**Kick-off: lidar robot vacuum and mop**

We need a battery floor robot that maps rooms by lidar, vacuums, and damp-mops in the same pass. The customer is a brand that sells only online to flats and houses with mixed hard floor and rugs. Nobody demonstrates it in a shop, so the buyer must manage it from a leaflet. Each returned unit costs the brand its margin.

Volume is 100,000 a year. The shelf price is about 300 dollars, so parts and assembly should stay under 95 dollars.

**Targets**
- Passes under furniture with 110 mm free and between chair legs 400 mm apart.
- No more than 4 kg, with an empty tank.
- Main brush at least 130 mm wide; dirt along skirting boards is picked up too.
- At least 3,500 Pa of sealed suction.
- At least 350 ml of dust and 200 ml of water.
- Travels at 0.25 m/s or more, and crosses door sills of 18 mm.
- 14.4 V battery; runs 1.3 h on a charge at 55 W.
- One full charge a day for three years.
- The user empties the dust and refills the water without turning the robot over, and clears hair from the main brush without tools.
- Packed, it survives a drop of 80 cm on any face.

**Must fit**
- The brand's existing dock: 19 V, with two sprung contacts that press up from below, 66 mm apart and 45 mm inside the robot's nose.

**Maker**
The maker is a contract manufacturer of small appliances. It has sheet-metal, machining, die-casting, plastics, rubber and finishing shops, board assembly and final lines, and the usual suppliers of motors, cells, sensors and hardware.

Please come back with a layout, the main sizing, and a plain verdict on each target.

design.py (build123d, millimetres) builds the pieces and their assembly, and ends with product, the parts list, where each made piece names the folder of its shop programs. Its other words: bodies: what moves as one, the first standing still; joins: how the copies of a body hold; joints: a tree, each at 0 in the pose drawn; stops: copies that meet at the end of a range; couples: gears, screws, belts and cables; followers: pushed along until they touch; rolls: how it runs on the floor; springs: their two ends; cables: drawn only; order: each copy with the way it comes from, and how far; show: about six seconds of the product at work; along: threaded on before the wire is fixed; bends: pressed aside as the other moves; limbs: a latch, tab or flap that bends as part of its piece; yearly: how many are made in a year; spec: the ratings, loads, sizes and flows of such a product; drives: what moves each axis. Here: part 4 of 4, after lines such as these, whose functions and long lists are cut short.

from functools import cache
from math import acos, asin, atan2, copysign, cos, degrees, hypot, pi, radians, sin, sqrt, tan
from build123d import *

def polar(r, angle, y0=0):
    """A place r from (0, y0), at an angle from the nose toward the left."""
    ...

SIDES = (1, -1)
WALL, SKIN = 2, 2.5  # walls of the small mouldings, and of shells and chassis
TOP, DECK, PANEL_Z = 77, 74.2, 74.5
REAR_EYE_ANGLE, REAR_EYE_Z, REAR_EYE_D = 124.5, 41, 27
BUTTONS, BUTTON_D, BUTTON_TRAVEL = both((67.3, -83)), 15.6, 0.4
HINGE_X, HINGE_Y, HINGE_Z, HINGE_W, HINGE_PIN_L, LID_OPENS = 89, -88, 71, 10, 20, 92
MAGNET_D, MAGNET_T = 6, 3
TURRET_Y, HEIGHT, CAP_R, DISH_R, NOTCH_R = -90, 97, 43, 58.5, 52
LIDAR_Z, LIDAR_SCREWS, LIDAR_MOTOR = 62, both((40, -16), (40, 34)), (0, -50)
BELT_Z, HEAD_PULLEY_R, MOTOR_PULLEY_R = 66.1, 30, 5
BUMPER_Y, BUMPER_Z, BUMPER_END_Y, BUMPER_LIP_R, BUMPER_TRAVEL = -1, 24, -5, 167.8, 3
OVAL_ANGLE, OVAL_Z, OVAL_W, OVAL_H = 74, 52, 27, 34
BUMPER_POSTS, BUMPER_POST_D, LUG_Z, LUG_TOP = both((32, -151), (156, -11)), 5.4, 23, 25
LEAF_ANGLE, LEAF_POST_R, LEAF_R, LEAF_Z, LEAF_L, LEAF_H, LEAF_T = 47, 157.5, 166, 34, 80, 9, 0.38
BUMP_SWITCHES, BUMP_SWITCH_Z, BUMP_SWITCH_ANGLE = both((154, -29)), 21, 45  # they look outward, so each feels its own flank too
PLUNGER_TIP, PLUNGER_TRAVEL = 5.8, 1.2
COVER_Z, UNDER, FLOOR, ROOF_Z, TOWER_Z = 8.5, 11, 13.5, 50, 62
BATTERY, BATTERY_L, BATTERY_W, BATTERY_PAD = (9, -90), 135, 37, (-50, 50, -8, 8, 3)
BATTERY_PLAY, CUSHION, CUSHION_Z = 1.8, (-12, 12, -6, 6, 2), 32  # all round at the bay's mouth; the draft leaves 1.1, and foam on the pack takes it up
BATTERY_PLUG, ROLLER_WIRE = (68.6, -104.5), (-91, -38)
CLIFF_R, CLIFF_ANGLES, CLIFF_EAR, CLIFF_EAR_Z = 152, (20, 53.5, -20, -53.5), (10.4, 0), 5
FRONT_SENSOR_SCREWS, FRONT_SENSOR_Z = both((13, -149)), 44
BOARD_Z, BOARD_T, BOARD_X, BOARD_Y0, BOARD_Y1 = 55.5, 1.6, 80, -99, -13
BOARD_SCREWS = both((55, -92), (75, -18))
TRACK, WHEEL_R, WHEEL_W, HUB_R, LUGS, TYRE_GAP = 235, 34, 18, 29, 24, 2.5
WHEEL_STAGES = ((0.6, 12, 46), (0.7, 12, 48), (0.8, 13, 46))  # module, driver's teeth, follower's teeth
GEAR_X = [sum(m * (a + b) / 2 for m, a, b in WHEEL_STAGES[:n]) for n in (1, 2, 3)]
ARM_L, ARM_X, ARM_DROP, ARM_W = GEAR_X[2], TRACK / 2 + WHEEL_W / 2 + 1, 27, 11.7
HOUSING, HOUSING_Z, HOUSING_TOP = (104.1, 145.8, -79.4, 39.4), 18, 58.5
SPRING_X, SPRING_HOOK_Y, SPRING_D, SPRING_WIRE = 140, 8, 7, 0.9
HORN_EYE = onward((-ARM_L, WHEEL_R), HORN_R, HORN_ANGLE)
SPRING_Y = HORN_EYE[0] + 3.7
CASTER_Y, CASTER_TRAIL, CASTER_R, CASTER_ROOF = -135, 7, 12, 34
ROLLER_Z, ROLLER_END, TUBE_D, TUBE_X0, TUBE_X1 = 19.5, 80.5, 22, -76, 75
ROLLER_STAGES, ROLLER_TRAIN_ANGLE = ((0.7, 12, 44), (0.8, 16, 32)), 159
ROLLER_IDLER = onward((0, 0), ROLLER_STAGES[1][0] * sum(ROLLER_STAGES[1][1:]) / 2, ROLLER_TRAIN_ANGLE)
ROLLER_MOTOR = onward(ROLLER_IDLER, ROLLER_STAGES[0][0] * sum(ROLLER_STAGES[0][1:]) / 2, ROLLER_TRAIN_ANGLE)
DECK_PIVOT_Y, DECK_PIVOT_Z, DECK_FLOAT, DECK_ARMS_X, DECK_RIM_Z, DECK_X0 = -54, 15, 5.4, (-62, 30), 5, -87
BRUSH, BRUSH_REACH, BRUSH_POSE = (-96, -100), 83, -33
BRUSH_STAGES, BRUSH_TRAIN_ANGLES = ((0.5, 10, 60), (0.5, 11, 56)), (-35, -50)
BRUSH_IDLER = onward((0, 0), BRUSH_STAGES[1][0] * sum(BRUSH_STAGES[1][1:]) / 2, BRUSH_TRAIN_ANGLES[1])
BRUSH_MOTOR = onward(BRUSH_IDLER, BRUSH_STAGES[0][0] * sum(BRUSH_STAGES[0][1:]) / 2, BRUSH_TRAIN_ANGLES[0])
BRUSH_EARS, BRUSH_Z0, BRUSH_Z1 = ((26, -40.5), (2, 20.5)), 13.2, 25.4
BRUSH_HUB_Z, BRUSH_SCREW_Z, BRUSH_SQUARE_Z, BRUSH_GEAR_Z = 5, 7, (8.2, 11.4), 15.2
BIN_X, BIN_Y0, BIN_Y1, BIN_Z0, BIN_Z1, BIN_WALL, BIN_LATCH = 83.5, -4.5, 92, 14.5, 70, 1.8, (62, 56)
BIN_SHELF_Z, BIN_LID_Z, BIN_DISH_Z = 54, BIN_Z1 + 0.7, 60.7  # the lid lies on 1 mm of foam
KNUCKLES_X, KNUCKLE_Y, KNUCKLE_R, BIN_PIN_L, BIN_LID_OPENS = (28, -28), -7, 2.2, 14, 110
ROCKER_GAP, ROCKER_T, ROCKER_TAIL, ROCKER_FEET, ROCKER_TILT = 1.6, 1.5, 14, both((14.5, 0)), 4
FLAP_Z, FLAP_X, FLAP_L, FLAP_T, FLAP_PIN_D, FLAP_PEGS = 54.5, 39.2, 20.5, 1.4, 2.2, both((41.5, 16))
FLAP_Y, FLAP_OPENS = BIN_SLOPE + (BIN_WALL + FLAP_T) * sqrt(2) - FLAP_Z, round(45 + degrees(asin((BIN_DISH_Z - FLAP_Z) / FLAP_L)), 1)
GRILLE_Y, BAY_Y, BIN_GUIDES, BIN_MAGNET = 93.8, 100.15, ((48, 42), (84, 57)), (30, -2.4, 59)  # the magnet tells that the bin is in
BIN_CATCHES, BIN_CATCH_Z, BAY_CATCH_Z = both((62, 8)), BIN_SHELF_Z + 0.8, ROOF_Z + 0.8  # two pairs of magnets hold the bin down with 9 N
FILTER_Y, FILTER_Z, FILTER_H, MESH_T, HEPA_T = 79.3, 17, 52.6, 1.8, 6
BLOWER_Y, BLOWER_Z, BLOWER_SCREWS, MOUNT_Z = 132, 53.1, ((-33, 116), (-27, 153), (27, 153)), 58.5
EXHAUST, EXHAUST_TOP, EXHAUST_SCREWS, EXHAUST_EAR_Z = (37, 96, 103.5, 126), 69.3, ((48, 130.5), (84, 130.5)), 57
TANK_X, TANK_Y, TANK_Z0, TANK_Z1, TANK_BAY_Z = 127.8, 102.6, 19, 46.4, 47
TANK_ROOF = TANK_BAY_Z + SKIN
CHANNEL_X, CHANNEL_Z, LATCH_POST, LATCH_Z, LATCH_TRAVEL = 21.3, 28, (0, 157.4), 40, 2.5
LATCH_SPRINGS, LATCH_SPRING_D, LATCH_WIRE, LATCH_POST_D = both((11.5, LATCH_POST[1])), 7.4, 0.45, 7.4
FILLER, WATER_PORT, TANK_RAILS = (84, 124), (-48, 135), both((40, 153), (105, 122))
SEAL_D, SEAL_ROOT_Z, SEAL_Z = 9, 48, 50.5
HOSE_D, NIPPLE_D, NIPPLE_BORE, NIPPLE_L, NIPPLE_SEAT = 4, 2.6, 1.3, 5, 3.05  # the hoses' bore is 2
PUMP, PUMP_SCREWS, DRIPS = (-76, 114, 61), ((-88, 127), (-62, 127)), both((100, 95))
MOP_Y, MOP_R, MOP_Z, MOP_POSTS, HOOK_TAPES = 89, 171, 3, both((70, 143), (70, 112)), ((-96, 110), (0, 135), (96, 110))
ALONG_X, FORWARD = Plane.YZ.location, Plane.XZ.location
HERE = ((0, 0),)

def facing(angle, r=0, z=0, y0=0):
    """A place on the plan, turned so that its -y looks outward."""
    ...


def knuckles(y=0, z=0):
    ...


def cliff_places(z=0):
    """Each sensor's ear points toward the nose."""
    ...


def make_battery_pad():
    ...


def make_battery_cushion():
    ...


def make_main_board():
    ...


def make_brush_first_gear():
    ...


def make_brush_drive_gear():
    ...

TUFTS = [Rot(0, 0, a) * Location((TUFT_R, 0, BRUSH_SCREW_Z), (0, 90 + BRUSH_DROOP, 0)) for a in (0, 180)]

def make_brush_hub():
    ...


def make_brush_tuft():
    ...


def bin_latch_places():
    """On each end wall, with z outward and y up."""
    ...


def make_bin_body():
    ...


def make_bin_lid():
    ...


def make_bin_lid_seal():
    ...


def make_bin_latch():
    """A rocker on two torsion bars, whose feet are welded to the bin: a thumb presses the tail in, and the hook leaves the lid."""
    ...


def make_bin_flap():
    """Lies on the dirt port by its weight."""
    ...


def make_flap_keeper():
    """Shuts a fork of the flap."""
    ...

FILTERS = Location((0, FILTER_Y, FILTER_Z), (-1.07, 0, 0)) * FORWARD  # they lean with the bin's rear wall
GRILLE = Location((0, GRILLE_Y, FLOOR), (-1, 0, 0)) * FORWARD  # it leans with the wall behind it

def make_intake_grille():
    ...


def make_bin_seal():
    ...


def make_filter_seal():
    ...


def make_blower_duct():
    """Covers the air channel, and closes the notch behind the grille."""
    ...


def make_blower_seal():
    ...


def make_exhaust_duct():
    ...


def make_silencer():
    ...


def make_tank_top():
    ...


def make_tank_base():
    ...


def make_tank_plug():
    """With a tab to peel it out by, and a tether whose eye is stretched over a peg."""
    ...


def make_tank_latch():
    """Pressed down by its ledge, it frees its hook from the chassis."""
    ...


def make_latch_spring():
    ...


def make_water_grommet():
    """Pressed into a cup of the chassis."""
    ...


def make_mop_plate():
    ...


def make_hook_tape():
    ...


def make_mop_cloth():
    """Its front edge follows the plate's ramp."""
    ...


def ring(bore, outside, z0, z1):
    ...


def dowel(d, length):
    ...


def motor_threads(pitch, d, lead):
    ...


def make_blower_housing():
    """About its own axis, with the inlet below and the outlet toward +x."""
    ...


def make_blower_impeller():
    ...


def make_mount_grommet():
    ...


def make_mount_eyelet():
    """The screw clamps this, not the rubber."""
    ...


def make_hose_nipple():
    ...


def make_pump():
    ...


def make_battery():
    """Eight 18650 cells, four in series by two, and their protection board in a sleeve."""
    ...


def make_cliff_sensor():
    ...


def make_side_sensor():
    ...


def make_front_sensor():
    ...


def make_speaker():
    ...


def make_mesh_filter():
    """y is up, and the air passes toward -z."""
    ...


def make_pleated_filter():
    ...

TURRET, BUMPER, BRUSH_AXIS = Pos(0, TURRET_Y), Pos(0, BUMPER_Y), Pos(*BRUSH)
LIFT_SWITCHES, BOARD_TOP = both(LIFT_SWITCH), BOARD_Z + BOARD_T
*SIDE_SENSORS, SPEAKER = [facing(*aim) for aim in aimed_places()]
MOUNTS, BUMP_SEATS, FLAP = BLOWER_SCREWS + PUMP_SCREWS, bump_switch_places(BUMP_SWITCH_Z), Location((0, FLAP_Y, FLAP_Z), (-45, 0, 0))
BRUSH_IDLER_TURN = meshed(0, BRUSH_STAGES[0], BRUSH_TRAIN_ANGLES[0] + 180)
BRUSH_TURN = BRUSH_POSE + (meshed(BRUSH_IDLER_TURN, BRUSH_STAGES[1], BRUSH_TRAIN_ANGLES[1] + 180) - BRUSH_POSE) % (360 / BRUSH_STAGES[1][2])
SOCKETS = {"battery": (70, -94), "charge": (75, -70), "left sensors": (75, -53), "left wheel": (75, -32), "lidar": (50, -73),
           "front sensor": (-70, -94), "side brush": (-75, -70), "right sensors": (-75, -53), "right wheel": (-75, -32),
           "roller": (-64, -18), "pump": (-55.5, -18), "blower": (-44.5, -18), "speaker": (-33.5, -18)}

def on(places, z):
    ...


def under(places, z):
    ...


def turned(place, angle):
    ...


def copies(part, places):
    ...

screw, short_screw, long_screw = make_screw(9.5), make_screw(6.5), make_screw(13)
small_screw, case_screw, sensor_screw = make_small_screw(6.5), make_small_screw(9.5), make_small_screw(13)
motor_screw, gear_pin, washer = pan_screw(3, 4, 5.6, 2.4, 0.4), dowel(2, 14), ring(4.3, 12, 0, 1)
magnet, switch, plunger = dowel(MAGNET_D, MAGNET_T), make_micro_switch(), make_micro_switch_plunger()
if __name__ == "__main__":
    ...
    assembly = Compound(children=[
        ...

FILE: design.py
        BRUSH_AXIS * Pos(*BRUSH_IDLER, BRUSH_Z0) * gear_pin,  # Brush gear pin-1
        BRUSH_AXIS * Pos(0, 0, BRUSH_GEAR_Z) * dowel(2, 12),  # Brush shaft pin-1
        BRUSH_AXIS * turned(BRUSH_IDLER, BRUSH_IDLER_TURN) * make_brush_first_gear(),  # Brush first gear-1
        BRUSH_AXIS * Rot(0, 0, BRUSH_TURN) * make_brush_drive_gear(),  # Brush drive gear-1
        BRUSH_AXIS * Rot(0, 0, BRUSH_TURN) * make_brush_hub(),  # Brush hub-1
        *copies(make_brush_tuft(), [BRUSH_AXIS * Rot(0, 0, BRUSH_TURN) * tuft for tuft in TUFTS]),  # Brush tuft
        BRUSH_AXIS * under(HERE, BRUSH_SCREW_Z)[0] * small_screw,  # Brush screw-1
        Location() * make_bin_body(),  # Bin body-1
        Location() * make_bin_lid(),  # Bin lid-1
        *copies(make_bin_latch(), bin_latch_places()),  # Bin latch
        *copies(gear_pin, [Pos(at) * ALONG_X * Pos(0, 0, -BIN_PIN_L / 2) for at in knuckles(KNUCKLE_Y, BIN_Z1)]),  # Bin pin
        Pos(0, 0, BIN_LID_Z - 1) * make_bin_lid_seal(),  # Bin lid seal-1
        FLAP * make_bin_flap(),  # Bin flap-1
        *copies(make_flap_keeper(), on(FLAP_PEGS, BIN_SHELF_Z + BIN_WALL)),  # Flap keeper
        Location(BIN_MAGNET, (-90, 0, 0)) * magnet,  # Bin magnet-1
        *copies(magnet, on(BIN_CATCHES, BIN_CATCH_Z)),  # Bin catch magnet
        *copies(magnet, on(BIN_CATCHES, BAY_CATCH_Z)),  # Bay magnet
        FILTERS * make_mesh_filter(),  # Mesh filter-1
        FILTERS * Pos(0, 0, -MESH_T) * make_pleated_filter(),  # HEPA filter-1
        FILTERS * Pos(0, 0, -MESH_T - HEPA_T - 3) * make_filter_seal(),  # Filter seal-1
        GRILLE * make_intake_grille(),  # Intake grille-1
        GRILLE * make_bin_seal(),  # Bin seal-1
        Location() * make_blower_duct(),  # Blower duct-1
        Pos(0, BLOWER_Y, TANK_ROOF + 1.5) * make_blower_seal(),  # Blower seal-1
        Pos(0, BLOWER_Y) * make_blower_housing(),  # Blower housing-1
        Pos(0, BLOWER_Y) * make_blower_impeller(),  # Blower impeller-1
        *copies(make_mount_grommet(), on(MOUNTS, MOUNT_Z)),  # Mount grommet
        *copies(make_mount_eyelet(), on(MOUNTS, MOUNT_Z)),  # Mount eyelet
        *copies(long_screw, on(MOUNTS, MOUNT_Z + 5.4)),  # Mount screw
        Location() * make_exhaust_duct(),  # Exhaust duct-1
        Pos(70, sum(EXHAUST[2:]) / 2, EXHAUST_TOP - 4.6) * make_silencer(),  # Silencer-1
        *copies(screw, on(EXHAUST_SCREWS, EXHAUST_EAR_Z + WALL)),  # Exhaust screw
        Pos(*PUMP) * make_pump(),  # Pump-1
        Pos(*WATER_PORT) * make_water_grommet(),  # Water grommet-1
        *copies(make_hose_nipple(), on(DRIPS, FLOOR) + on([WATER_PORT], SEAL_Z + WALL)),  # Hose nipple
        Location() * make_tank_top(),  # Tank top-1
        Location() * make_tank_base(),  # Tank base-1
        Pos(*FILLER) * make_tank_plug(),  # Tank plug-1
        Location() * make_tank_latch(),  # Tank latch-1
        *copies(make_latch_spring(), on(LATCH_SPRINGS, CHANNEL_Z)),  # Latch spring
        Pos(*LATCH_POST, LATCH_Z + WALL) * ring(4.3, 9, 0, 0.8),  # Latch washer-1
        Pos(*LATCH_POST, LATCH_Z + WALL + 0.8) * screw,  # Latch screw-1
        *copies(magnet, on(MOP_POSTS, TANK_Z0 - WALL)),  # Tank magnet
        Location() * make_mop_plate(),  # Mop plate-1
        *copies(magnet, on(MOP_POSTS, TANK_Z0 - WALL - MAGNET_T)),  # Mop magnet
        *copies(make_hook_tape(), on(HOOK_TAPES, MOP_Z)),  # Hook tape
        Location() * make_mop_cloth(),  # Mop cloth-1
        Pos(*BATTERY, UNDER) * make_battery(),  # Battery-1
        Pos(*BATTERY, ROOF_Z - 3) * make_battery_pad(),  # Battery pad-1
        *copies(make_battery_cushion(), [Pos(BATTERY) * facing(90 * k, (BATTERY_L if k % 2 else BATTERY_W) / 2, CUSHION_Z) * FORWARD for k in range(4)]),  # Battery cushion
        Pos(0, 0, BOARD_Z) * make_main_board(),  # Main board-1
        *copies(small_screw, on(BOARD_SCREWS, BOARD_TOP)),  # Board screw
        *copies(make_cliff_sensor(), cliff_places(FLOOR)),  # Cliff sensor
        *copies(small_screw, [cliff * Pos(*CLIFF_EAR, CLIFF_EAR_Z + WALL) for cliff in cliff_places(FLOOR)]),  # Cliff screw
        *copies(make_side_sensor(), SIDE_SENSORS),  # Side sensor
        *copies(sensor_screw, [sensor * Pos(0, 0, 7) for sensor in SIDE_SENSORS]),  # Sensor screw
        Pos(0, 0, FRONT_SENSOR_Z) * make_front_sensor(),  # Front sensor-1
        *copies(screw, on(FRONT_SENSOR_SCREWS, FRONT_SENSOR_Z + WALL)),  # Front sensor screw
        SPEAKER * make_speaker(),  # Speaker-1
        SPEAKER * Pos(0, 0, WALL) * screw,  # Speaker screw-1
    ])


def made(name, material, finish, **more):
    return {name: {"folder": name.lower().replace(" ", "_"), "material": material, "finish": finish, **more}}


def bought(what, *names, **more):
    return {name: {"bought": what, **more} for name in names}


def every(name, count, first=1):
    return [f"{name}-{k}" for k in range(first, first + count)]


def one(*names):
    return [f"{name}-1" for name in names]


def put(copies, way=None, travel=100, **more):
    return {"put": [copies] if isinstance(copies, str) else copies, **({"from": way, "travel": travel} if way else {}), **more}


def group(name, first, *steps):
    return {"group": name, "steps": [put(first), *steps]}


def hinge(name, on, at, axis, **more):
    return {"name": name, "type": "hinge", "on": on, "moves": name, "at": list(at), "axis": axis, **more}


def slide(name, on, at, axis, travel, **more):
    return {"name": name, "type": "slide", "on": on, "moves": name, "at": list(at), "axis": axis, "range": [0, travel], **more}


def train(joints, gears, stages):
    """Couples from a driven joint back to its motor; joints and gears are listed from the motor on."""
    return [{"follows": joints[k], "drive": joints[k + 1], "ratio": -b / a, "between": gears[k:k + 2]} for k, (m, a, b) in reversed(list(enumerate(stages)))]


def cable(d, colour, *points, start="frame"):
    ways = [(Vector(b) - Vector(a)).normalized() for a, b in zip(points[:1] + points, points[1:] + points[-1:])]
    return {"d": d, "finish": colour, "through": [[start if k == 0 else "frame", list(p), [round(v, 2) for v in way]] for k, (p, way) in enumerate(zip(points, ways))]}


def twin(d, colour, *points, start="frame", pitch=0, pin=(-1.25, 0)):
    """A lead and its black return, side by side, and spread at both ends: by the pitch of a switch's tags, and to the socket's pins."""
    ways = [(Vector(b) - Vector(a)).normalized() for a, b in zip(points[:1] + points, points[1:] + points[-1:])]
    across, apart = Vector(pin), []
    for k, way in reversed(list(enumerate(ways))):
        across = (across - way * across.dot(way)).normalized()
        apart.insert(0, across * (d / 2 + (0.15 if k else 0.9)))
    apart[-1] = Vector(pin)
    if pitch:
        apart[0] = Vector(copysign(pitch / 2, apart[1].X), 0, 0)
    beside = lambda side: [tuple(round(v, 1) for v in Vector(p) + step * side) for p, step in zip(points, apart)]
    return [cable(d, f"{colour} plastic", *beside(1), start=start), cable(d, "black plastic", *beside(-1), start=start)]


def socket(name, dy=0, dx=0):
    """Down into a socket of the main board."""
    x, y = SOCKETS[name]
    return (x + dx, y + dy, BOARD_TOP + 9), (x + dx, y + dy, BOARD_TOP + 0.5)


def side_looms(side, hand):
    m = lambda *points: [(side * x, y, z) for x, y, z in points]
    sensors = f"{hand} sensors"  # their leads pass behind the sweep of the lid's hinge
    return [*twin(1.8, "red", *m((93.3, -ARM_L, 44), (92.5, -60, 52), (92, -42, 57), (84, -33, 66)), *socket(f"{hand} wheel"), start=f"{hand} arm", pin=(0, -side)),
            *twin(1, "yellow", *m((117, -44, 61.4), (113, -39, 62.5), (96, -38.5, 67), (83, -39, 67.5)), *socket(sensors, 8), pitch=5, pin=(0, -1)),
            *twin(1, "yellow", *m((150.6, -25.6, 23.9), (149, -23, 29), (151, -18, 56), (148, -30, 69), (141, -34, 70.2), (130, -35, 69.5), (96, -35, 69.5), (82, -37, 70)), *socket(sensors, 4), pitch=5, pin=(0, 1)),
            *twin(1.1, "white", *m((150, -39, 55), (149.5, -38.5, 63), (146.5, -38, 69.3), (140, -38, 70.2), (128, -40, 69.5), (96, -38.5, 70), (83, -39, 70), (78, -46, 70)), *socket(sensors, 0), pin=(0, -1)),
            *twin(1.1, "white", *m((122.2, -90.4, 22), (120, -90, 45), (102, -84, 58), (97, -70, 61), (98, -48, 62), (97, -40.5, 63.5), (81, -40.5, 63.5), (80, -50, 68)), *socket(sensors, -6)),
            *twin(1.1, "white", *m((52, -142.8, 22), (52, -141, 50), (56, -133, 63), (66, -113, 65), (79, -98, 64), (81, -80, 64), (80, -66, 69)), *socket(sensors, -8.5)),
            *twin(1.1, "white", *m((130.2, 89.5, 41), (122, 80, 48), (112, 56, 56), (99, 38, 56), (98, -10, 56), (90, -26, 62), (79, -43, 66)), *socket(sensors, -3.5))]


def arm_steps(k, hand):
    out, inward, title = [SIDES[k - 1], 0, 0], [-SIDES[k - 1], 0, 0], hand.title()
    return [group(f"{hand} axle", f"Axle-{k}", put(f"Axle gear-{k}", out, 30)),
            group(f"{hand} wheel", f"Wheel hub-{k}", put(f"Tyre-{k}", in_place="poured")),  # injected round the hub in a second mould
            group(f"{hand} arm", f"{title} arm case-1", put(f"Axle bush-{k}", out, 30), put(every("Arm pin", 2, 2 * k - 1), out, 30),
                  put([f"Wheel motor-{k}", f"Wheel motor rotor-{k}"], inward, 50), put(every("Wheel motor screw", 2, 2 * k - 1), out, 30),
                  put(f"Wheel pinion-{k}", out, 30), put(f"@{hand} axle", out, 40), put(f"First gear-{k}", out, 30), put(f"Second gear-{k}", out, 30),
                  put(f"{title} arm cover-1", out, 30), put(every("Arm screw", 3, 3 * k - 2), out, 30), put(f"@{hand} wheel", inward, 50)),
            put(f"@{hand} arm", UP), put(f"{title} wheel housing-1", UP), put(every("Housing screw", 3, 3 * k - 2), UP),
            put([f"Lift switch-{k}", f"Lift switch plunger-{k}"], UP, 30), put(f"Switch screw-{k + 2}", UP, 30), put(f"Wheel spring-{k}", UP, 30)]


UP, DOWN, LEFT, RIGHT, AHEAD, ASTERN = [0, 0, 1], [0, 0, -1], [1, 0, 0], [-1, 0, 0], [0, -1, 0], [0, 1, 0]
HANDS = ((1, "left"), (2, "right"))
WHITE, BLACK, GREY = "#f6f6f6 plastic", "#17181a plastic", "#8d9094 plastic"
LIDAR = "360 degree laser triangulation lidar unit 5 V 2 W, with its DC motor and belt"
WHEEL_MOTOR, BRUSH_MOTOR_NAME = "DC motor 370, 12 V 4 W, 25 mNm stalled, with Hall encoder", "DC motor 370, 12 V 2 W, 12 mNm stalled"
ROLLER_MOTOR_NAME, BLOWER = "DC motor 385, 12 V 12 W, 50 mNm stalled", "brushless blower motor 14.4 V 35 W, 20000 rpm at free flow, 4000 Pa at 28000 rpm sealed, with impeller and driver"
MICRO_SWITCH, TACT_SWITCH = "micro switch 12.8 x 5.8 x 6.5, 30 V 1 A", "tact switch 6 x 6 x 5, 12 V 50 mA"
DRIVE_BEARING = "sealed ball bearing 6701-2RS, 12 x 18 x 4"
BATTERY_LOOP = ((68.6, -106, 57), (70, -118, 56.5), (71, -132, 61), (71, -124, 68.5), (70, -104, 69))
BIN_LIFT = 70
outward = lambda angle: [*polar(1, angle), 0]
bin_latches = lambda tilt: {f"{hand} bin latch": tilt for k, hand in HANDS}

product = {
    "name": "Lidar robot vacuum and mop",
    "yearly": 100000,
    "pieces": {
        **made("Chassis", "PC-ABS", BLACK), **made("Bottom cover", "PC-ABS", BLACK), **made("Top shell", "ABS", WHITE), **made("Front panel", "ABS", WHITE),
        **made("Lid", "ABS", WHITE), **made("Lid hinge", "acetal (POM)", WHITE), **made("Button", "PC", WHITE), **made("Service plug", "silicone", GREY),
        **made("Turret cap", "PC-ABS", WHITE), **made("Bumper", "PC-ABS", WHITE), **made("Bumper rim", "ABS", BLACK), **made("Buffer strip", "rubber EPDM", "#c9cbc6 plastic"),
        **made("Front window", "PC", "#0a0a0c plastic"), **made("Oval window", "PC", "#0a0a0c plastic"), **made("Round window", "PC", "#0a0a0c plastic"),

        **made("Bumper spring", "stainless spring steel 301", "stainless steel", flexible=True), **made("Charge pad", "brass C260", "nickel"),
        **made("Left wheel housing", "ABS", BLACK), **made("Right wheel housing", "ABS", BLACK),
        **made("Left arm case", "PA6-GF30", GREY), **made("Right arm case", "PA6-GF30", GREY), **made("Left arm cover", "PA6-GF30", GREY), **made("Right arm cover", "PA6-GF30", GREY),
        **made("First gear", "acetal (POM)", "white plastic"), **made("Second gear", "PA6", "#e6dfc8 plastic"), **made("Axle gear", "acetal (POM)", "white plastic"),
        **made("Axle", "free-cutting steel 11SMnPb30", "steel"), **made("Wheel hub", "ABS", BLACK), **made("Tyre", "TPE", "black rubber"), **made("Wheel spring", "spring steel", "steel"),
        **made("Caster fork", "PA6-GF30", BLACK), **made("Caster stem", "free-cutting steel 11SMnPb30", "steel"), **made("Caster roller", "acetal (POM)", BLACK),
        **made("Caster pin", "free-cutting steel 11SMnPb30", "steel"),
        **made("Roller deck", "ABS", GREY), **made("Roller gear case", "PA6-GF30", BLACK), **made("Roller gear cover", "PA6-GF30", BLACK),
        **made("Roller first gear", "PA6", "#e6dfc8 plastic"), **made("Roller drive gear", "acetal (POM)", "white plastic"),
        **made("Roller tube", "ABS", BLACK), **made("Roller drive end", "ABS", BLACK), **made("Roller idle end", "ABS", BLACK), **made("Roller cap", "acetal (POM)", GREY),
        **made("Roller guard", "ABS", GREY), **made("Guard lip", "rubber", "black rubber"), **made("Bellows", "silicone", GREY),
        **made("Brush gear case", "PA6-GF30", BLACK), **made("Brush gear cover", "PA6-GF30", BLACK), **made("Brush first gear", "PA6", "#e6dfc8 plastic"),
        **made("Brush drive gear", "acetal (POM)", "white plastic"), **made("Brush hub", "PA6", BLACK),
        **made("Bin body", "PC", "clear"), **made("Bin lid", "PC", "clear"), **made("Bin latch", "PC", "#a3161c plastic"), **made("Filter seal", "foam", "black foam"),
        **made("Bin lid seal", "foam", "grey foam"), **made("Bin flap", "PP", GREY), **made("Flap keeper", "PC", "clear"),
        **made("Intake grille", "ABS", BLACK), **made("Bin seal", "foam", "black foam"), **made("Blower duct", "PC-ABS", BLACK), **made("Blower seal", "foam", "black foam"),
        **made("Exhaust duct", "ABS", BLACK), **made("Silencer", "foam", "grey foam"), **made("Water grommet", "silicone", GREY),
        **made("Tank top", "ABS", "#26272a plastic"), **made("Tank base", "ABS", "#26272a plastic"), **made("Tank plug", "silicone", GREY),
        **made("Tank latch", "acetal (POM)", "#d4d5d6 plastic"), **made("Latch spring", "stainless steel 304", "stainless steel"), **made("Mop plate", "ABS", "#26272a plastic"),
        **made("Battery pad", "foam", "black foam"), **made("Battery cushion", "foam", "black foam"), **made("Main board", "FR4", "green"),
        **bought("TAPPING 2.9x9.5", "Cover screw", "Shell screw", "Lidar screw", "Housing screw", "Brush case screw", "Latch screw", "Exhaust screw", "Front sensor screw", "Speaker screw"),
        **bought("TAPPING 2.9x6.5", "Bumper screw", "Leaf screw"),
        **bought("TAPPING 2.2x6.5", "Panel screw", "Cap screw", "Rim screw", "Roller case screw", "Brush screw", "Board screw", "Cliff screw"),
        **bought("TAPPING 2.9x13", "Mount screw"), **bought("TAPPING 2.2x9.5", "Arm screw", "Roller cover screw"), **bought("TAPPING 2.2x13", "Sensor screw", "Hinge screw"),
        **bought("ISO7045 M3x4", "Wheel motor screw", "Brush motor screw"), **bought("ISO7045 M2.5x4", "Roller motor screw"),  # all with a locking patch
        **bought("wide washer ISO 7093 M4, 4.3 x 12 x 1", "Bumper washer", material="steel", finish="zinc steel", grams=0.8), **bought("ISO7089 M4", "Latch washer"),
        **bought("MAGNET 6x3", "Bin magnet", "Bin catch magnet", "Bay magnet", "Lid magnet", "Shell magnet", "Tank magnet", "Mop magnet"),
        **bought("ISO2338 2x14", "Arm pin", "Roller gear pin", "Brush gear pin", "Bin pin"), **bought("ISO2338 2x12", "Brush shaft pin"), **bought("ISO2338 3x20", "Hinge pin"),
        **bought("TAPPING 1.9x10", "Switch screw"), **bought("BEARING 684", "Roller bearing inner ring", "Roller bearing outer ring"),
        **bought(DRIVE_BEARING, "Drive bearing inner ring", finish="steel", grams=1), **bought(DRIVE_BEARING, "Drive bearing outer ring", finish="steel", grams=2),
        **bought("sintered bronze bush 5 x 8 x 8, oil filled", "Axle bush", material="sintered bronze", finish="bronze", grams=1.6),
        **bought("brass pinion, module 0.6, 12 teeth, bore 2", "Wheel pinion", material="brass", finish="brass", grams=1.7),
        **bought("brass pinion, module 0.7, 12 teeth, bore 2.3", "Roller pinion", material="brass", finish="brass", grams=2.3),
        **bought("brass pinion, module 0.5, 10 teeth, bore 2", "Brush pinion", material="brass", finish="brass", grams=0.6),
        **bought(WHEEL_MOTOR, "Wheel motor", finish="zinc steel", grams=40, threads=motor_threads(17, 3, 0.5)), **bought(WHEEL_MOTOR, "Wheel motor rotor", finish="steel", grams=18),
        **bought(BRUSH_MOTOR_NAME, "Brush motor", finish="zinc steel", grams=35, threads=motor_threads(17, 3, 0.5)), **bought(BRUSH_MOTOR_NAME, "Brush motor rotor", finish="steel", grams=16),
        **bought(ROLLER_MOTOR_NAME, "Roller motor", finish="zinc steel", grams=56, threads=motor_threads(16, 2.5, 0.45)), **bought(ROLLER_MOTOR_NAME, "Roller motor rotor", finish="steel", grams=26),
        **bought(LIDAR, "Lidar base", finish=BLACK, grams=56), **bought(LIDAR, "Lidar head", finish="#0f2f6e plastic", grams=85),
        **bought(LIDAR, "Lidar bearing inner ring", finish="steel", grams=8), **bought(LIDAR, "Lidar bearing outer ring", finish="steel", grams=14),
        **bought(LIDAR, "Lidar motor", finish="zinc steel", grams=20), **bought(LIDAR, "Lidar pulley", finish=BLACK, grams=0.6),
        **bought(LIDAR, "Lidar belt", material="rubber", finish="black rubber", grams=0.5),
        **bought(BLOWER, "Blower housing", finish=BLACK, grams=130), **bought(BLOWER, "Blower impeller", finish=GREY, grams=30),
        **bought("rubber grommet 4 x 8.4 x 5", "Mount grommet", material="rubber", finish="black rubber", grams=0.2),
        **bought("flanged brass eyelet 3.1 x 4 x 5", "Mount eyelet", material="brass", finish="brass", grams=0.3),
        **bought("diaphragm water pump 5 V 1 W with check valve", "Pump", finish=GREY, grams=28),
        **bought("barbed bond-in nipple for hose of 2 mm bore, shank 3", "Hose nipple", material="ABS", finish="white plastic", grams=0.04),
        **bought("lithium-ion battery pack 14.4 V 5200 mAh, 4S2P 18650, with protection board, thermistor and socket", "Battery", finish="#1f56c4 plastic", grams=400),
        **bought(MICRO_SWITCH, "Bumper switch", "Lift switch", finish=BLACK, grams=0.7), **bought(MICRO_SWITCH, "Bumper switch plunger", "Lift switch plunger", finish="red plastic", grams=0.05),
        **bought(TACT_SWITCH, "Button switch", finish="steel", grams=0.25), **bought(TACT_SWITCH, "Button switch plunger", finish=BLACK, grams=0.03),
        **bought("infrared cliff sensor 3.3 V 20 mA", "Cliff sensor", finish=BLACK, grams=3), **bought("infrared wall and dock sensor 3.3 V 20 mA", "Side sensor", finish=BLACK, grams=3),
        **bought("infrared obstacle and dock sensor array 3.3 V 60 mA", "Front sensor", finish=BLACK, grams=12), **bought("speaker 28 mm, 8 ohm 1 W", "Speaker", finish=BLACK, grams=9),
        **bought("nylon bristle strip brush with a T foot", "Bristle strip", material="PA6", finish="#3a3d42 plastic", grams=5), **bought("rubber wiper strip with a T foot", "Blade strip", material="rubber", finish="#2b6fb3 plastic", grams=3),
        **bought("nylon bristle tuft", "Brush tuft", material="PA6", finish=BLACK, grams=0.5),
        **bought("nylon mesh pre-filter in a frame", "Mesh filter", finish=GREY, grams=8), **bought("washable pleated HEPA filter", "HEPA filter", finish="white plastic", grams=24),
        **bought("hook-and-loop tape 40 x 20, the hook side self-adhesive, the loop side for sewing", "Hook tape", material="fabric", finish=BLACK, grams=0.4), **bought("microfibre mop cloth", "Mop cloth", material="fabric", finish="#3f8fb0 fabric", grams=18),
    },
    "bodies": {
        "frame": ["Chassis-1"],
        **{f"{hand} {name}": members for k, hand in HANDS for name, members in {
            "arm": [*one(f"{hand.title()} arm case", f"{hand.title()} arm cover"), f"Wheel motor-{k}", f"Axle bush-{k}",
                    *every("Arm screw", 3, 3 * k - 2), *every("Wheel motor screw", 2, 2 * k - 1), *every("Arm pin", 2, 2 * k - 1)],
            "wheel motor": [f"Wheel motor rotor-{k}", f"Wheel pinion-{k}"], "first gear": [f"First gear-{k}"], "second gear": [f"Second gear-{k}"],
            "wheel": [f"Axle-{k}", f"Axle gear-{k}", f"Wheel hub-{k}", f"Tyre-{k}"],
            "lift switch": [f"Lift switch plunger-{k}"], "bumper switch": [f"Bumper switch plunger-{k}"], "button": [f"Button-{k}", f"Button switch plunger-{k}"]}.items()},  # a button only lies on its plunger
        "caster": one("Caster fork", "Caster stem", "Caster pin"), "caster roller": one("Caster roller"),
        "deck": [*one("Roller deck", "Roller gear case", "Roller gear cover", "Roller motor", "Roller gear pin", "Roller cap", "Roller bearing outer ring", "Drive bearing outer ring", "Roller guard", "Guard lip"),
                 *every("Roller case screw", 2), *every("Roller cover screw", 2), *every("Roller motor screw", 2)],
        "roller motor": one("Roller motor rotor", "Roller pinion"), "roller first gear": one("Roller first gear"),
        "roller": [*one("Roller drive gear", "Roller tube", "Roller drive end", "Roller idle end", "Roller bearing inner ring", "Drive bearing inner ring"), *every("Bristle strip", 2), *every("Blade strip", 2)],
        "brush motor": one("Brush motor rotor", "Brush pinion"), "brush first gear": one("Brush first gear"),
        "side brush": [*one("Brush drive gear", "Brush hub", "Brush screw", "Brush shaft pin"), *every("Brush tuft", 2)],
        "lidar": one("Lidar head", "Lidar bearing outer ring"), "lidar motor": one("Lidar pulley"), "blower": one("Blower impeller"),
        "lid": ["Lid-1", *every("Lid hinge", 2), *every("Hinge screw", 4), *every("Lid magnet", 2)],
        "bumper": [*one("Bumper", "Bumper rim", "Buffer strip", "Front window"), *every("Oval window", 2), *every("Rim screw", 6)],
        "bin": [*one("Bin body", "Bin magnet", "Mesh filter", "HEPA filter", "Filter seal"), *every("Bin latch", 2), *every("Bin pin", 2), *every("Flap keeper", 2), *every("Bin catch magnet", 2)],
        "bin lid": one("Bin lid", "Bin lid seal"), "bin flap": one("Bin flap"),
        "tank": [*one("Tank top", "Tank base", "Tank plug", "Latch washer", "Latch screw", "Mop plate", "Mop cloth"), *every("Latch spring", 2),
                 *every("Tank magnet", 4), *every("Mop magnet", 4), *every("Hook tape", 3)],
        "tank latch": one("Tank latch"),
    },
    "joins": [
        *[join for k, hand in HANDS for join in (
            [f"Axle bush-{k}", f"{hand.title()} arm case-1", "press"],
            [f"Wheel pinion-{k}", f"Wheel motor rotor-{k}", "glue"], [f"Axle gear-{k}", f"Axle-{k}", "press"], [f"Wheel hub-{k}", f"Axle-{k}", "press"],
            [f"Tyre-{k}", f"Wheel hub-{k}", "overmould"], [f"Button switch-{k}", "Main board-1", "solder"], [f"Charge pad-{k}", "Chassis-1", "glue"],
            [f"Oval window-{k}", "Bumper-1", "glue"], [f"Round window-{k}", "Top shell-1", "glue"], [f"Brush tuft-{k}", "Brush hub-1", "glue"],
            [f"Bin latch-{k}", "Bin body-1", "weld"], [f"Flap keeper-{k}", "Bin body-1", "weld"], [f"Bin pin-{k}", "Bin body-1", "glue"],
            [f"Bin catch magnet-{k}", "Bin body-1", "glue"], [f"Bay magnet-{k}", "Chassis-1", "glue"], [f"Lid magnet-{k}", "Lid-1", "glue"], [f"Shell magnet-{k}", "Top shell-1", "glue"])],
        *[join for upper, lower in zip(every("Tank magnet", 4), every("Mop magnet", 4)) for join in ([upper, "Tank base-1", "glue"], [lower, "Mop plate-1", "glue"], [lower, upper, "magnet"])],
        *[join for tape in every("Hook tape", 3) for join in ([tape, "Mop plate-1", "glue"], ["Mop cloth-1", tape, "sew"])],
        *[[cushion, "Battery-1", "glue"] for cushion in every("Battery cushion", 4)], *[[barb, "Chassis-1", "glue"] for barb in every("Hose nipple", 3)],
        *[[grommet, "Blower housing-1" if k < 3 else "Pump-1", "snap"] for k, grommet in enumerate(every("Mount grommet", 5))],
        *[[*one(a, b), how] for a, b, how in (
            ("Service plug", "Top shell", "press"), ("Front window", "Bumper", "glue"), ("Buffer strip", "Bumper", "glue"),
            ("Caster stem", "Caster fork", "press"), ("Caster pin", "Caster fork", "press"), ("Caster stem", "Chassis", "snap"),
            ("Roller pinion", "Roller motor rotor", "glue"), ("Roller drive end", "Roller tube", "glue"),
            ("Roller idle end", "Roller tube", "glue"), ("Roller bearing inner ring", "Roller idle end", "press"), ("Roller bearing outer ring", "Roller cap", "press"),
            ("Drive bearing inner ring", "Roller drive gear", "press"), ("Drive bearing outer ring", "Roller gear case", "press"),
            ("Roller guard", "Roller deck", "snap"), ("Guard lip", "Roller guard", "glue"), ("Bellows", "Chassis", "snap"),
            ("Brush pinion", "Brush motor rotor", "glue"), ("Bin magnet", "Bin body", "glue"), ("Bin lid seal", "Bin lid", "glue"), ("Filter seal", "HEPA filter", "glue"),
            ("Bin seal", "Intake grille", "glue"), ("Blower duct", "Chassis", "weld"), ("Blower seal", "Blower duct", "glue"), ("Silencer", "Exhaust duct", "glue"),
            ("Water grommet", "Chassis", "press"), ("Tank base", "Tank top", "weld"), ("Tank plug", "Tank top", "press"), ("Battery pad", "Chassis", "glue"))],
    ],
    "joints": [
        *[joint for (k, hand), s in zip(HANDS, SIDES) for joint in (
            hinge(f"{hand} arm", "frame", (s * ARM_X, -ARM_L, WHEEL_R), LEFT, range=[-ARM_DROP, 0], lifted=True),
            hinge(f"{hand} wheel", f"{hand} arm", (s * TRACK / 2, 0, WHEEL_R), LEFT),
            *[hinge(f"{hand} {name}", f"{hand} arm", (s * (ARM_X + 5), x - ARM_L, WHEEL_R), LEFT) for name, x in zip(("wheel motor", "first gear", "second gear"), (0, *GEAR_X))],
            slide(f"{hand} lift switch", "frame", (*LIFT_SWITCHES[k - 1], HOUSING_TOP + 2.9), ASTERN, PLUNGER_TRAVEL),
            slide(f"{hand} bumper switch", "frame", (*BUMP_SWITCHES[k - 1], BUMP_SWITCH_Z + 2.9), outward(s * BUMP_SWITCH_ANGLE + 180), PLUNGER_TRAVEL),
            slide(f"{hand} button", "frame", (*BUTTONS[k - 1], TOP), DOWN, BUTTON_TRAVEL))],
        hinge("caster", "frame", (0, CASTER_Y, CASTER_ROOF), UP), hinge("caster roller", "caster", (0, CASTER_Y + CASTER_TRAIL, CASTER_R), LEFT),
        hinge("deck", "frame", (0, DECK_PIVOT_Y, DECK_PIVOT_Z), LEFT, range=[0, DECK_FLOAT], holds_by="load"), hinge("roller", "deck", (0, 0, ROLLER_Z), LEFT),
        *[hinge(name, "deck", (ROLLER_END + 5, y, ROLLER_Z + z), LEFT) for name, (y, z) in (("roller motor", ROLLER_MOTOR), ("roller first gear", ROLLER_IDLER))],
        *[hinge(name, "frame", (BRUSH[0] + x, BRUSH[1] + y, 20), UP) for name, (x, y) in (("side brush", (0, 0)), ("brush motor", BRUSH_MOTOR), ("brush first gear", BRUSH_IDLER))],
        hinge("lidar", "frame", (0, TURRET_Y, 70), UP), hinge("lidar motor", "frame", (0, TURRET_Y + LIDAR_MOTOR[1], BELT_Z), UP), hinge("blower", "frame", (0, BLOWER_Y, 60), UP),
        hinge("lid", "frame", (0, HINGE_Y, HINGE_Z), LEFT, range=[0, LID_OPENS]),
        slide("bumper", "frame", (0, -151, LUG_Z + 1), ASTERN, BUMPER_TRAVEL),  # it also floats sideways in its windows, onto the switch of the side that is hit
        slide("bin", "frame", (0, 45, 40), UP, BIN_LIFT, comes_out=True, holds_by="hand", after={"lid": LID_OPENS}),
        hinge("bin lid", "bin", (0, KNUCKLE_Y, BIN_Z1), LEFT, range=[0, BIN_LID_OPENS], holds_by="hand", after={"lid": LID_OPENS, "bin": BIN_LIFT, **bin_latches(ROCKER_TILT)}),
        hinge("bin flap", "bin", (0, FLAP_Y, FLAP_Z), LEFT, range=[0, FLAP_OPENS], holds_by="load"),
        slide("tank", "frame", (0, 130, 30), ASTERN, 80, comes_out=True, after={"tank latch": LATCH_TRAVEL}), slide("tank latch", "tank", (*LATCH_POST, LATCH_Z), DOWN, LATCH_TRAVEL),
    ],
    "limbs": [{"name": f"{hand} bin latch", "of": f"Bin latch-{k}", "box": [[-12.2, -15, -1], [12.2, 20, 4]], "at": list((seat * Pos(0, 0, ROCKER_GAP + ROCKER_T / 2)).position),
               "axis": list(seat.x_axis.direction), "range": [0, ROCKER_TILT]} for (k, hand), seat in zip(HANDS, bin_latch_places())],
    "stops": [
        *[{"joint": f"{hand} arm", "at": at, "between": one(f"{hand.title()} arm case", f"{hand.title()} wheel housing")} for k, hand in HANDS for at in (0, -ARM_DROP)],
        {"joint": "deck", "at": 0, "between": one("Roller deck", "Bottom cover")}, {"joint": "deck", "at": DECK_FLOAT, "between": one("Roller deck", "Chassis")},
        {"joint": "lid", "at": 0, "between": one("Lid", "Top shell")}, {"joint": "lid", "at": LID_OPENS, "between": one("Lid hinge", "Chassis")},
        {"joint": "bin", "at": 0, "between": one("Bin body", "Chassis")}, {"joint": "bin lid", "at": BIN_LID_OPENS, "between": one("Bin lid", "Bin body")},
        {"joint": "bin flap", "at": 0, "between": one("Bin flap", "Bin body")}, {"joint": "bin flap", "at": FLAP_OPENS, "between": one("Bin flap", "Bin lid")},
        *[{"joint": "bumper", "at": at, "between": one("Bumper rim", "Chassis")} for at in (0, BUMPER_TRAVEL)],
        {"joint": "tank latch", "at": 0, "between": one("Tank latch", "Latch washer")}, {"joint": "tank latch", "at": LATCH_TRAVEL, "between": one("Tank latch", "Tank top")},
    ],
    "couples": [
        *[couple for k, hand in HANDS for couple in train([f"{hand} {name}" for name in ("wheel motor", "first gear", "second gear", "wheel")],
                                                          [f"{name}-{k}" for name in ("Wheel pinion", "First gear", "Second gear", "Axle gear")], WHEEL_STAGES)],
        *train(["roller motor", "roller first gear", "roller"], one("Roller pinion", "Roller first gear", "Roller drive gear"), ROLLER_STAGES),
        *train(["brush motor", "brush first gear", "side brush"], one("Brush pinion", "Brush first gear", "Brush drive gear"), BRUSH_STAGES),
        {"follows": "lidar motor", "drive": "lidar", "between": one("Lidar pulley", "Lidar head"), "belt": "Lidar belt-1"},
    ],
    "followers": [follower for k, hand in HANDS for follower in (
        {"joint": f"{hand} lift switch", "between": [f"Lift switch plunger-{k}", f"{hand.title()} arm case-1"], "toward": -1},
        {"joint": f"{hand} bumper switch", "between": [f"Bumper switch plunger-{k}", "Bumper rim-1"], "toward": -1})],
    "bends": [*[[leaf, "Bumper-1"] for leaf in every("Bumper spring", 2)], one("Bellows", "Roller deck")],
    "springs": [
        *[{"copy": f"Wheel spring-{k}", "from": [f"{hand} arm", [s * SPRING_X, SPRING_Y, HORN_EYE[1]]], "to": ["frame", [s * SPRING_X, SPRING_HOOK_Y, HORN_EYE[1]]]} for (k, hand), s in zip(HANDS, SIDES)],
        *[{"copy": f"Latch spring-{k}", "from": ["tank", [*seat, CHANNEL_Z]], "to": ["tank latch", [*seat, LATCH_Z]]} for k, seat in enumerate(LATCH_SPRINGS, 1)],
    ],
    "drives": [
        *[{"joint": f"{hand} wheel", "by": [f"Wheel motor-{k}", f"Wheel motor rotor-{k}"], "rated": 0.25, "peak": 1, "speed": 500} for k, hand in HANDS],
        {"joint": "roller", "by": one("Roller motor", "Roller motor rotor"), "rated": 0.06, "peak": 0.3, "speed": 7800},
        {"joint": "side brush", "by": one("Brush motor", "Brush motor rotor"), "rated": 0.05, "peak": 0.28, "speed": 960},
        {"joint": "lidar", "by": one("Lidar motor", "Lidar pulley"), "rated": 0.004, "peak": 0.01, "speed": 1980},
        {"joint": "blower", "by": one("Blower housing", "Blower impeller"), "rated": 0.013, "peak": 0.02, "speed": 168000},  # rated at free flow; it is fastest with its inlet sealed
    ],
    "rolls": {"along": AHEAD, "wheels": [["left wheel", "Tyre-1"], ["right wheel", "Tyre-2"], ["caster roller", "Caster roller-1"]]},
    # Supply rails: battery 14.4 V, 4 A running and 7.8 A with every motor at its peak, fused at 8 A; 5 V and 3.3 V, 1 A each, from two buck converters.
    #   All lie behind a MOSFET power switch: the right button or the dock turns it on, and the controller turns it off.
    # The dock gives 19 V at the pads to a charger chip (1.2 A up to 16.8 V, with the pack's thermistor), which also works with the robot off or flat.
    # 14.4 V: each wheel motor (1.2 A peak), the roller motor (2.5 A peak) and the side brush motor (0.5 A) has a bridge and a lead of its own; the controller
    #   stops a jammed wheel by its encoder and a jammed brush by its shunt. The blower (2.4 A) has its own driver, and gets supply, PWM and a speed line.
    # 5 V: lidar (switched, with its serial line and a switch for its motor), pump (low-side switch), speaker amplifier.
    # 3.3 V: navigation computer with Wi-Fi, controller, gyroscope, the bin's magnetic switch, and the encoders in the wheel leads. The lift, bumper, cliff, wall and
    #   rear sensors of a side share one plug; the front sensor has its own. Buttons, lift and bumper switches stop the drives through the controller. There are no brakes.
    # The battery's lead has slack for the pack to come out of its bay and be unplugged there; so has the roller motor's.
    "cables": [
        *side_looms(1, "left"), *side_looms(-1, "right"),
        *twin(2.2, "red", (*BATTERY_PLUG, 51.5), *BATTERY_LOOP, *socket("battery"), pitch=5, pin=(-2.5, 0)),
        cable(1, "yellow plastic", (*BATTERY_PLUG, 51.5), *[(x - 3.4 * (0 < k < 4), y, z) for k, (x, y, z) in enumerate(BATTERY_LOOP)], *socket("battery")),
        cable(1.6, "red plastic", (33, -122.2, 18), (33, -124, 30), (40, -128, 42), (48, -117, 57), (64, -111, 60), (78, -99, 66), (77, -78, 66), *socket("charge", -1.5)),
        cable(1.6, "black plastic", (-33, -122.2, 18), (-33, -124, 30), (-28, -119, 45), (26, -116, 47), (47, -115, 54), (65, -113, 57), (81, -99, 61), (80, -76, 61), (79, -70, 66), *socket("charge", 1.5)),
        *twin(1.4, "white", (26, -126, LIDAR_Z), (32, -121, 57.5), (45, -113, 58), (47, -104, 59.5), (49, -88, 63), *socket("lidar", -3), pin=(0, -1)),
        *twin(1.4, "white", (-18, -157, 52), (-30, -140, 54), (-48, -118, 56), (-64, -108, 60), (-72, -100, 66), *socket("front sensor", dx=-4), pin=(1, 0)),
        *twin(1.3, "red", (-77.8, -126.8, 61), (-78, -120, 66), (-77, -104, 68), (-77, -88, 65.5), (-77, -76, 67), *socket("side brush"), pin=(0, 1)),
        *twin(1.6, "red", (39, -36.2, 43.4), (20, -38, 41), (-78, -38, 40), (-90, -38, 46), (*ROLLER_WIRE, 56), (-84, -25, 62), (-71, -21, 67), *socket("roller"), start="deck"),
        *twin(1.8, "red", (-15, 128, 70.3), (-30, 117, 69.5), (-43, 103, 67), (-86, 101.5, 65), (-93, 92, 63), (-92.6, 66, 62), (-93, -6, 62), (-82, -13, 68), (-54, -14, 69), *socket("blower", dx=-2.5), pitch=3.6),
        *twin(1.1, "red", (-52, 114, 61), (-47, 109, 61), (-56, 103, 60.5), (-87, 102, 60), (-93, 93, 58), (-92.4, 66, 57), (-93, -6, 58), (-82, -11.5, 63), (-62, -12, 66), *socket("pump")),
        *twin(1.1, "blue", (-150.3, 54.7, 41), (-136, 53, 47), (-112, 49, 57), (-101, 32, 60), (-99, -6, 62), (-84, -17, 69.6), (-42, -23, 68.7), *socket("speaker"), pin=(-0.75, 0)),
        # silicone hoses 2 x 4, each end stretched over a barb: tank to pump, pump to the two drip outlets
        cable(HOSE_D, "clear", (*WATER_PORT, SEAL_Z + WALL + NIPPLE_L - 0.5), (*WATER_PORT, 61), (-57, 133, 68.5), (-94, 130, 68.5), (-112, 118, 66), (-110, 110, 61.5), (-101, 110, 61)),
        cable(HOSE_D, "clear", (-101, 118, 57), (-112, 116, 55), (-114, 104, 54), (-108, 95, 48), (*DRIPS[1], 32), (*DRIPS[1], FLOOR + NIPPLE_L - 0.5)),
        cable(HOSE_D, "clear", (-101, 118, 65), (-107, 121, 62), *[(*polar(165.5, a), 54) for a in range(-144, -219, -6)], (110, 118, 54), (113, 104, 54), (108, 95, 48), (*DRIPS[0], 32), (*DRIPS[0], FLOOR + NIPPLE_L - 0.5)),
    ],
    "order": [
        put("Chassis-1"), put(every("Charge pad", 2), DOWN, 20), put(every("Bay magnet", 2), UP, 30), put(every("Hose nipple", 3), UP, 60),
        group("caster", "Caster fork-1", put("Caster stem-1", UP, 30), put("Caster roller-1", DOWN, 30), put("Caster pin-1", LEFT, 40)),
        put("@caster", DOWN, 60),
        put(every("Cliff sensor", 4), UP, 30), put(every("Cliff screw", 4), UP, 30),
        *[put([f"Bumper switch-{k}", f"Bumper switch plunger-{k}"], UP, 30) for k, hand in HANDS], put(every("Switch screw", 2), UP, 30),
        group("brush motor", "Brush gear cover-1", put(one("Brush motor", "Brush motor rotor"), UP, 30), put(every("Brush motor screw", 2), DOWN, 20), put("Brush pinion-1", DOWN, 20)),
        group("brush drive", "Brush gear case-1", put("Brush gear pin-1", UP, 30), put("Brush drive gear-1", UP, 30), put("Brush shaft pin-1", UP, 30),
              put("Brush first gear-1", UP, 30), put("@brush motor", UP, 30)),
        put("@brush drive", UP), put(every("Brush case screw", 2), UP),
        *[step for k, hand in HANDS for step in arm_steps(k, hand)],
        group("bumper", "Bumper-1", put("Front window-1", ASTERN, 20), *[put(f"Oval window-{k}", outward(s * OVAL_ANGLE), 20) for (k, hand), s in zip(HANDS, SIDES)],
              put("Buffer strip-1", AHEAD, 30), put("Bumper rim-1", DOWN, 20), put(every("Rim screw", 6), DOWN, 20)),
        put("@bumper", UP), put(every("Bumper washer", 4), UP), put(every("Bumper screw", 4), UP),
        *[put(f"Bumper spring-{k}", path=[[*polar(-4, s * LEAF_ANGLE), 0], [0, 0, 60]]) for (k, hand), s in zip(HANDS, SIDES)], put(every("Leaf screw", 2), UP),
        put(every("Side sensor", 4), UP), put(every("Sensor screw", 4), UP), put("Front sensor-1", UP), put(every("Front sensor screw", 2), UP), put("Speaker-1", UP), put("Speaker screw-1", UP),
        put("Blower duct-1", UP), put("Blower seal-1", UP), put("Water grommet-1", DOWN, 50), put("Bellows-1", [0, 0.7071, 0.7071], 22),
        group("grille", "Intake grille-1", put("Bin seal-1", AHEAD, 20)), put("@grille", [0, 0.0175, 1]),
        group("blower", one("Blower housing", "Blower impeller"), put(every("Mount grommet", 3), UP, 20)), put("@blower", UP),
        group("pump", "Pump-1", put(every("Mount grommet", 2, 4), UP, 20)), put("@pump", UP), put(every("Mount eyelet", 5), UP), put(every("Mount screw", 5), UP),
        group("exhaust", "Exhaust duct-1", put("Silencer-1", DOWN, 30)), put("@exhaust", UP), put(every("Exhaust screw", 2), UP),
        group("board", "Main board-1", *[put([f"Button switch-{k}", f"Button switch plunger-{k}"], UP, 20) for k, hand in HANDS]), put("@board", UP), put(every("Board screw", 4), UP),
        put(one("Lidar base", "Lidar head", "Lidar bearing inner ring", "Lidar bearing outer ring", "Lidar motor", "Lidar pulley", "Lidar belt"), UP), put(every("Lidar screw", 4), UP),
        group("filter", "HEPA filter-1", put("Filter seal-1", ASTERN, 20)),
        group("bin lid", "Bin lid-1", put("Bin lid seal-1", DOWN, 20)),
        group("bin", "Bin body-1", put("Bin magnet-1", UP, 30), put(every("Bin catch magnet", 2), UP, 30), put("Bin flap-1", UP, 40), put(every("Flap keeper", 2), UP, 30),
              put("@filter", [0, 0.0187, 1]), put("Mesh filter-1", [0, 0.0187, 1]), put("@bin lid", UP, 30),
              put("Bin pin-1", LEFT, 20), put("Bin pin-2", RIGHT, 20), put("Bin latch-1", LEFT, 20), put("Bin latch-2", RIGHT, 20)),
        put("@bin", UP),
        group("hinged lid", "Lid-1", put(every("Lid magnet", 2), DOWN, 20), put(every("Lid hinge", 2), DOWN, 30), put(every("Hinge screw", 4), DOWN, 30),
              put("Hinge pin-1", LEFT, 30), put("Hinge pin-2", RIGHT, 30)),
        group("top", "Top shell-1", *[put(f"Round window-{k}", outward(s * REAR_EYE_ANGLE), 20) for (k, hand), s in zip(HANDS, SIDES)], put("Service plug-1", UP, 20),
              put(every("Shell magnet", 2), UP, 20), put("Turret cap-1", UP, 40), put(every("Cap screw", 4), UP, 40), put("@hinged lid", UP, 60), put(every("Button", 2), UP, 30),
              put("Front panel-1", UP, 50), put(every("Panel screw", 6), DOWN, 70)),
        put("@top", UP), put(every("Shell screw", 8), DOWN),
        group("deck", "Roller gear case-1", put(one("Drive bearing inner ring", "Drive bearing outer ring"), LEFT, 30), put("Roller gear pin-1", LEFT, 30),
              put(one("Roller motor", "Roller motor rotor"), RIGHT, 30), put(every("Roller motor screw", 2), LEFT, 30),
              put("Roller pinion-1", LEFT, 30), put("Roller deck-1", RIGHT, 180), put(every("Roller case screw", 2), LEFT, 30), put("Roller drive gear-1", LEFT, 30),
              put("Roller first gear-1", LEFT, 30), put("Roller gear cover-1", LEFT, 30), put(every("Roller cover screw", 2), LEFT, 30)),
        group("battery", "Battery-1", *[put(cushion, way, 20) for cushion, way in zip(every("Battery cushion", 4), (AHEAD, LEFT, ASTERN, RIGHT))]),
        put("@deck", DOWN), put("Battery pad-1", DOWN), put("@battery", DOWN), put("Bottom cover-1", DOWN), put(every("Cover screw", 8), DOWN),
        group("roller cap", "Roller cap-1", put(one("Roller bearing inner ring", "Roller bearing outer ring"), LEFT, 20)),
        group("roller", "Roller tube-1", put(every("Bristle strip", 2), LEFT, 170), put(every("Blade strip", 2), LEFT, 170),
              put("Roller drive end-1", LEFT, 30), put("Roller idle end-1", RIGHT, 30), put("@roller cap", RIGHT, 30)),
        put("@roller", path=[[-4.7, 0, 0], [0, 0, -60]]),
        group("guard", "Roller guard-1", put("Guard lip-1", AHEAD, 10)), put("@guard", DOWN, 40),
        group("side brush", "Brush hub-1", *[put(f"Brush tuft-{k}", list((Rot(0, 0, BRUSH_TURN) * tuft).z_axis.direction), 20) for k, tuft in enumerate(TUFTS, 1)]),
        put("@side brush", DOWN, 30), put("Brush screw-1", DOWN, 30),
        group("cloth", "Mop cloth-1", put(every("Hook tape", 3), UP, 10)),
        group("mop", "Mop plate-1", put(every("Mop magnet", 4), UP, 20), put("@cloth", DOWN, 10)),
        group("tank", "Tank top-1", put("Tank base-1", DOWN, 20), put(every("Tank magnet", 4), DOWN, 20), put("Tank plug-1", UP, 20), put(every("Latch spring", 2), UP, 30),
              put("Tank latch-1", UP, 30), put("Latch washer-1", UP, 20), put("Latch screw-1", UP, 20), put("@mop", DOWN, 30)),
        put("@tank", ASTERN),  # the ramp of its sprung latch dips under the chassis, and the hook clicks in
    ],
    "show": [
        {"move": {"roll": 300, "lidar": 1080, "side brush": 1080, "roller": 2160, "blower": 3600, "bin flap": FLAP_OPENS}, "seconds": 2.2, "steady": True},
        {"move": {"bumper": BUMPER_TRAVEL, "deck": DECK_FLOAT, "lidar": 1260}, "seconds": 0.4},
        {"move": {"bumper": 0, "deck": 0, "roll": 150, "caster": 180, "lidar": 1800, "side brush": 1620, "roller": 3240, "blower": 5400}, "seconds": 1.2},
        {"move": {"lid": LID_OPENS, "bin flap": 0}, "seconds": 0.8}, {"move": {"bin": BIN_LIFT}, "seconds": 0.6}, {"move": bin_latches(ROCKER_TILT), "seconds": 0.2},
        {"move": {"bin lid": BIN_LID_OPENS}, "seconds": 0.5}, {"move": {"bin lid": 0}, "seconds": 0.4}, {"move": bin_latches(0), "seconds": 0.2},
        {"move": {"bin": 0}, "seconds": 0.5}, {"move": {"lid": 0}, "seconds": 0.6},
    ],
    "spec": {"size": [350, 350, 97], "grams": 3600, "volts": 14.4, "watts": 55, "run_hours": 1.3,
             "flows": [{"of": "air", "bar": 0.04, "in": [0, -12, 5], "out": [92, 114, 57], "open": {"bin flap": FLAP_OPENS}, "bore": 15},
                       {"of": "water", "bar": 0.1, "in": [-70, 125, 24], "out": [*WATER_PORT, 50], "bore": 3}]},
}
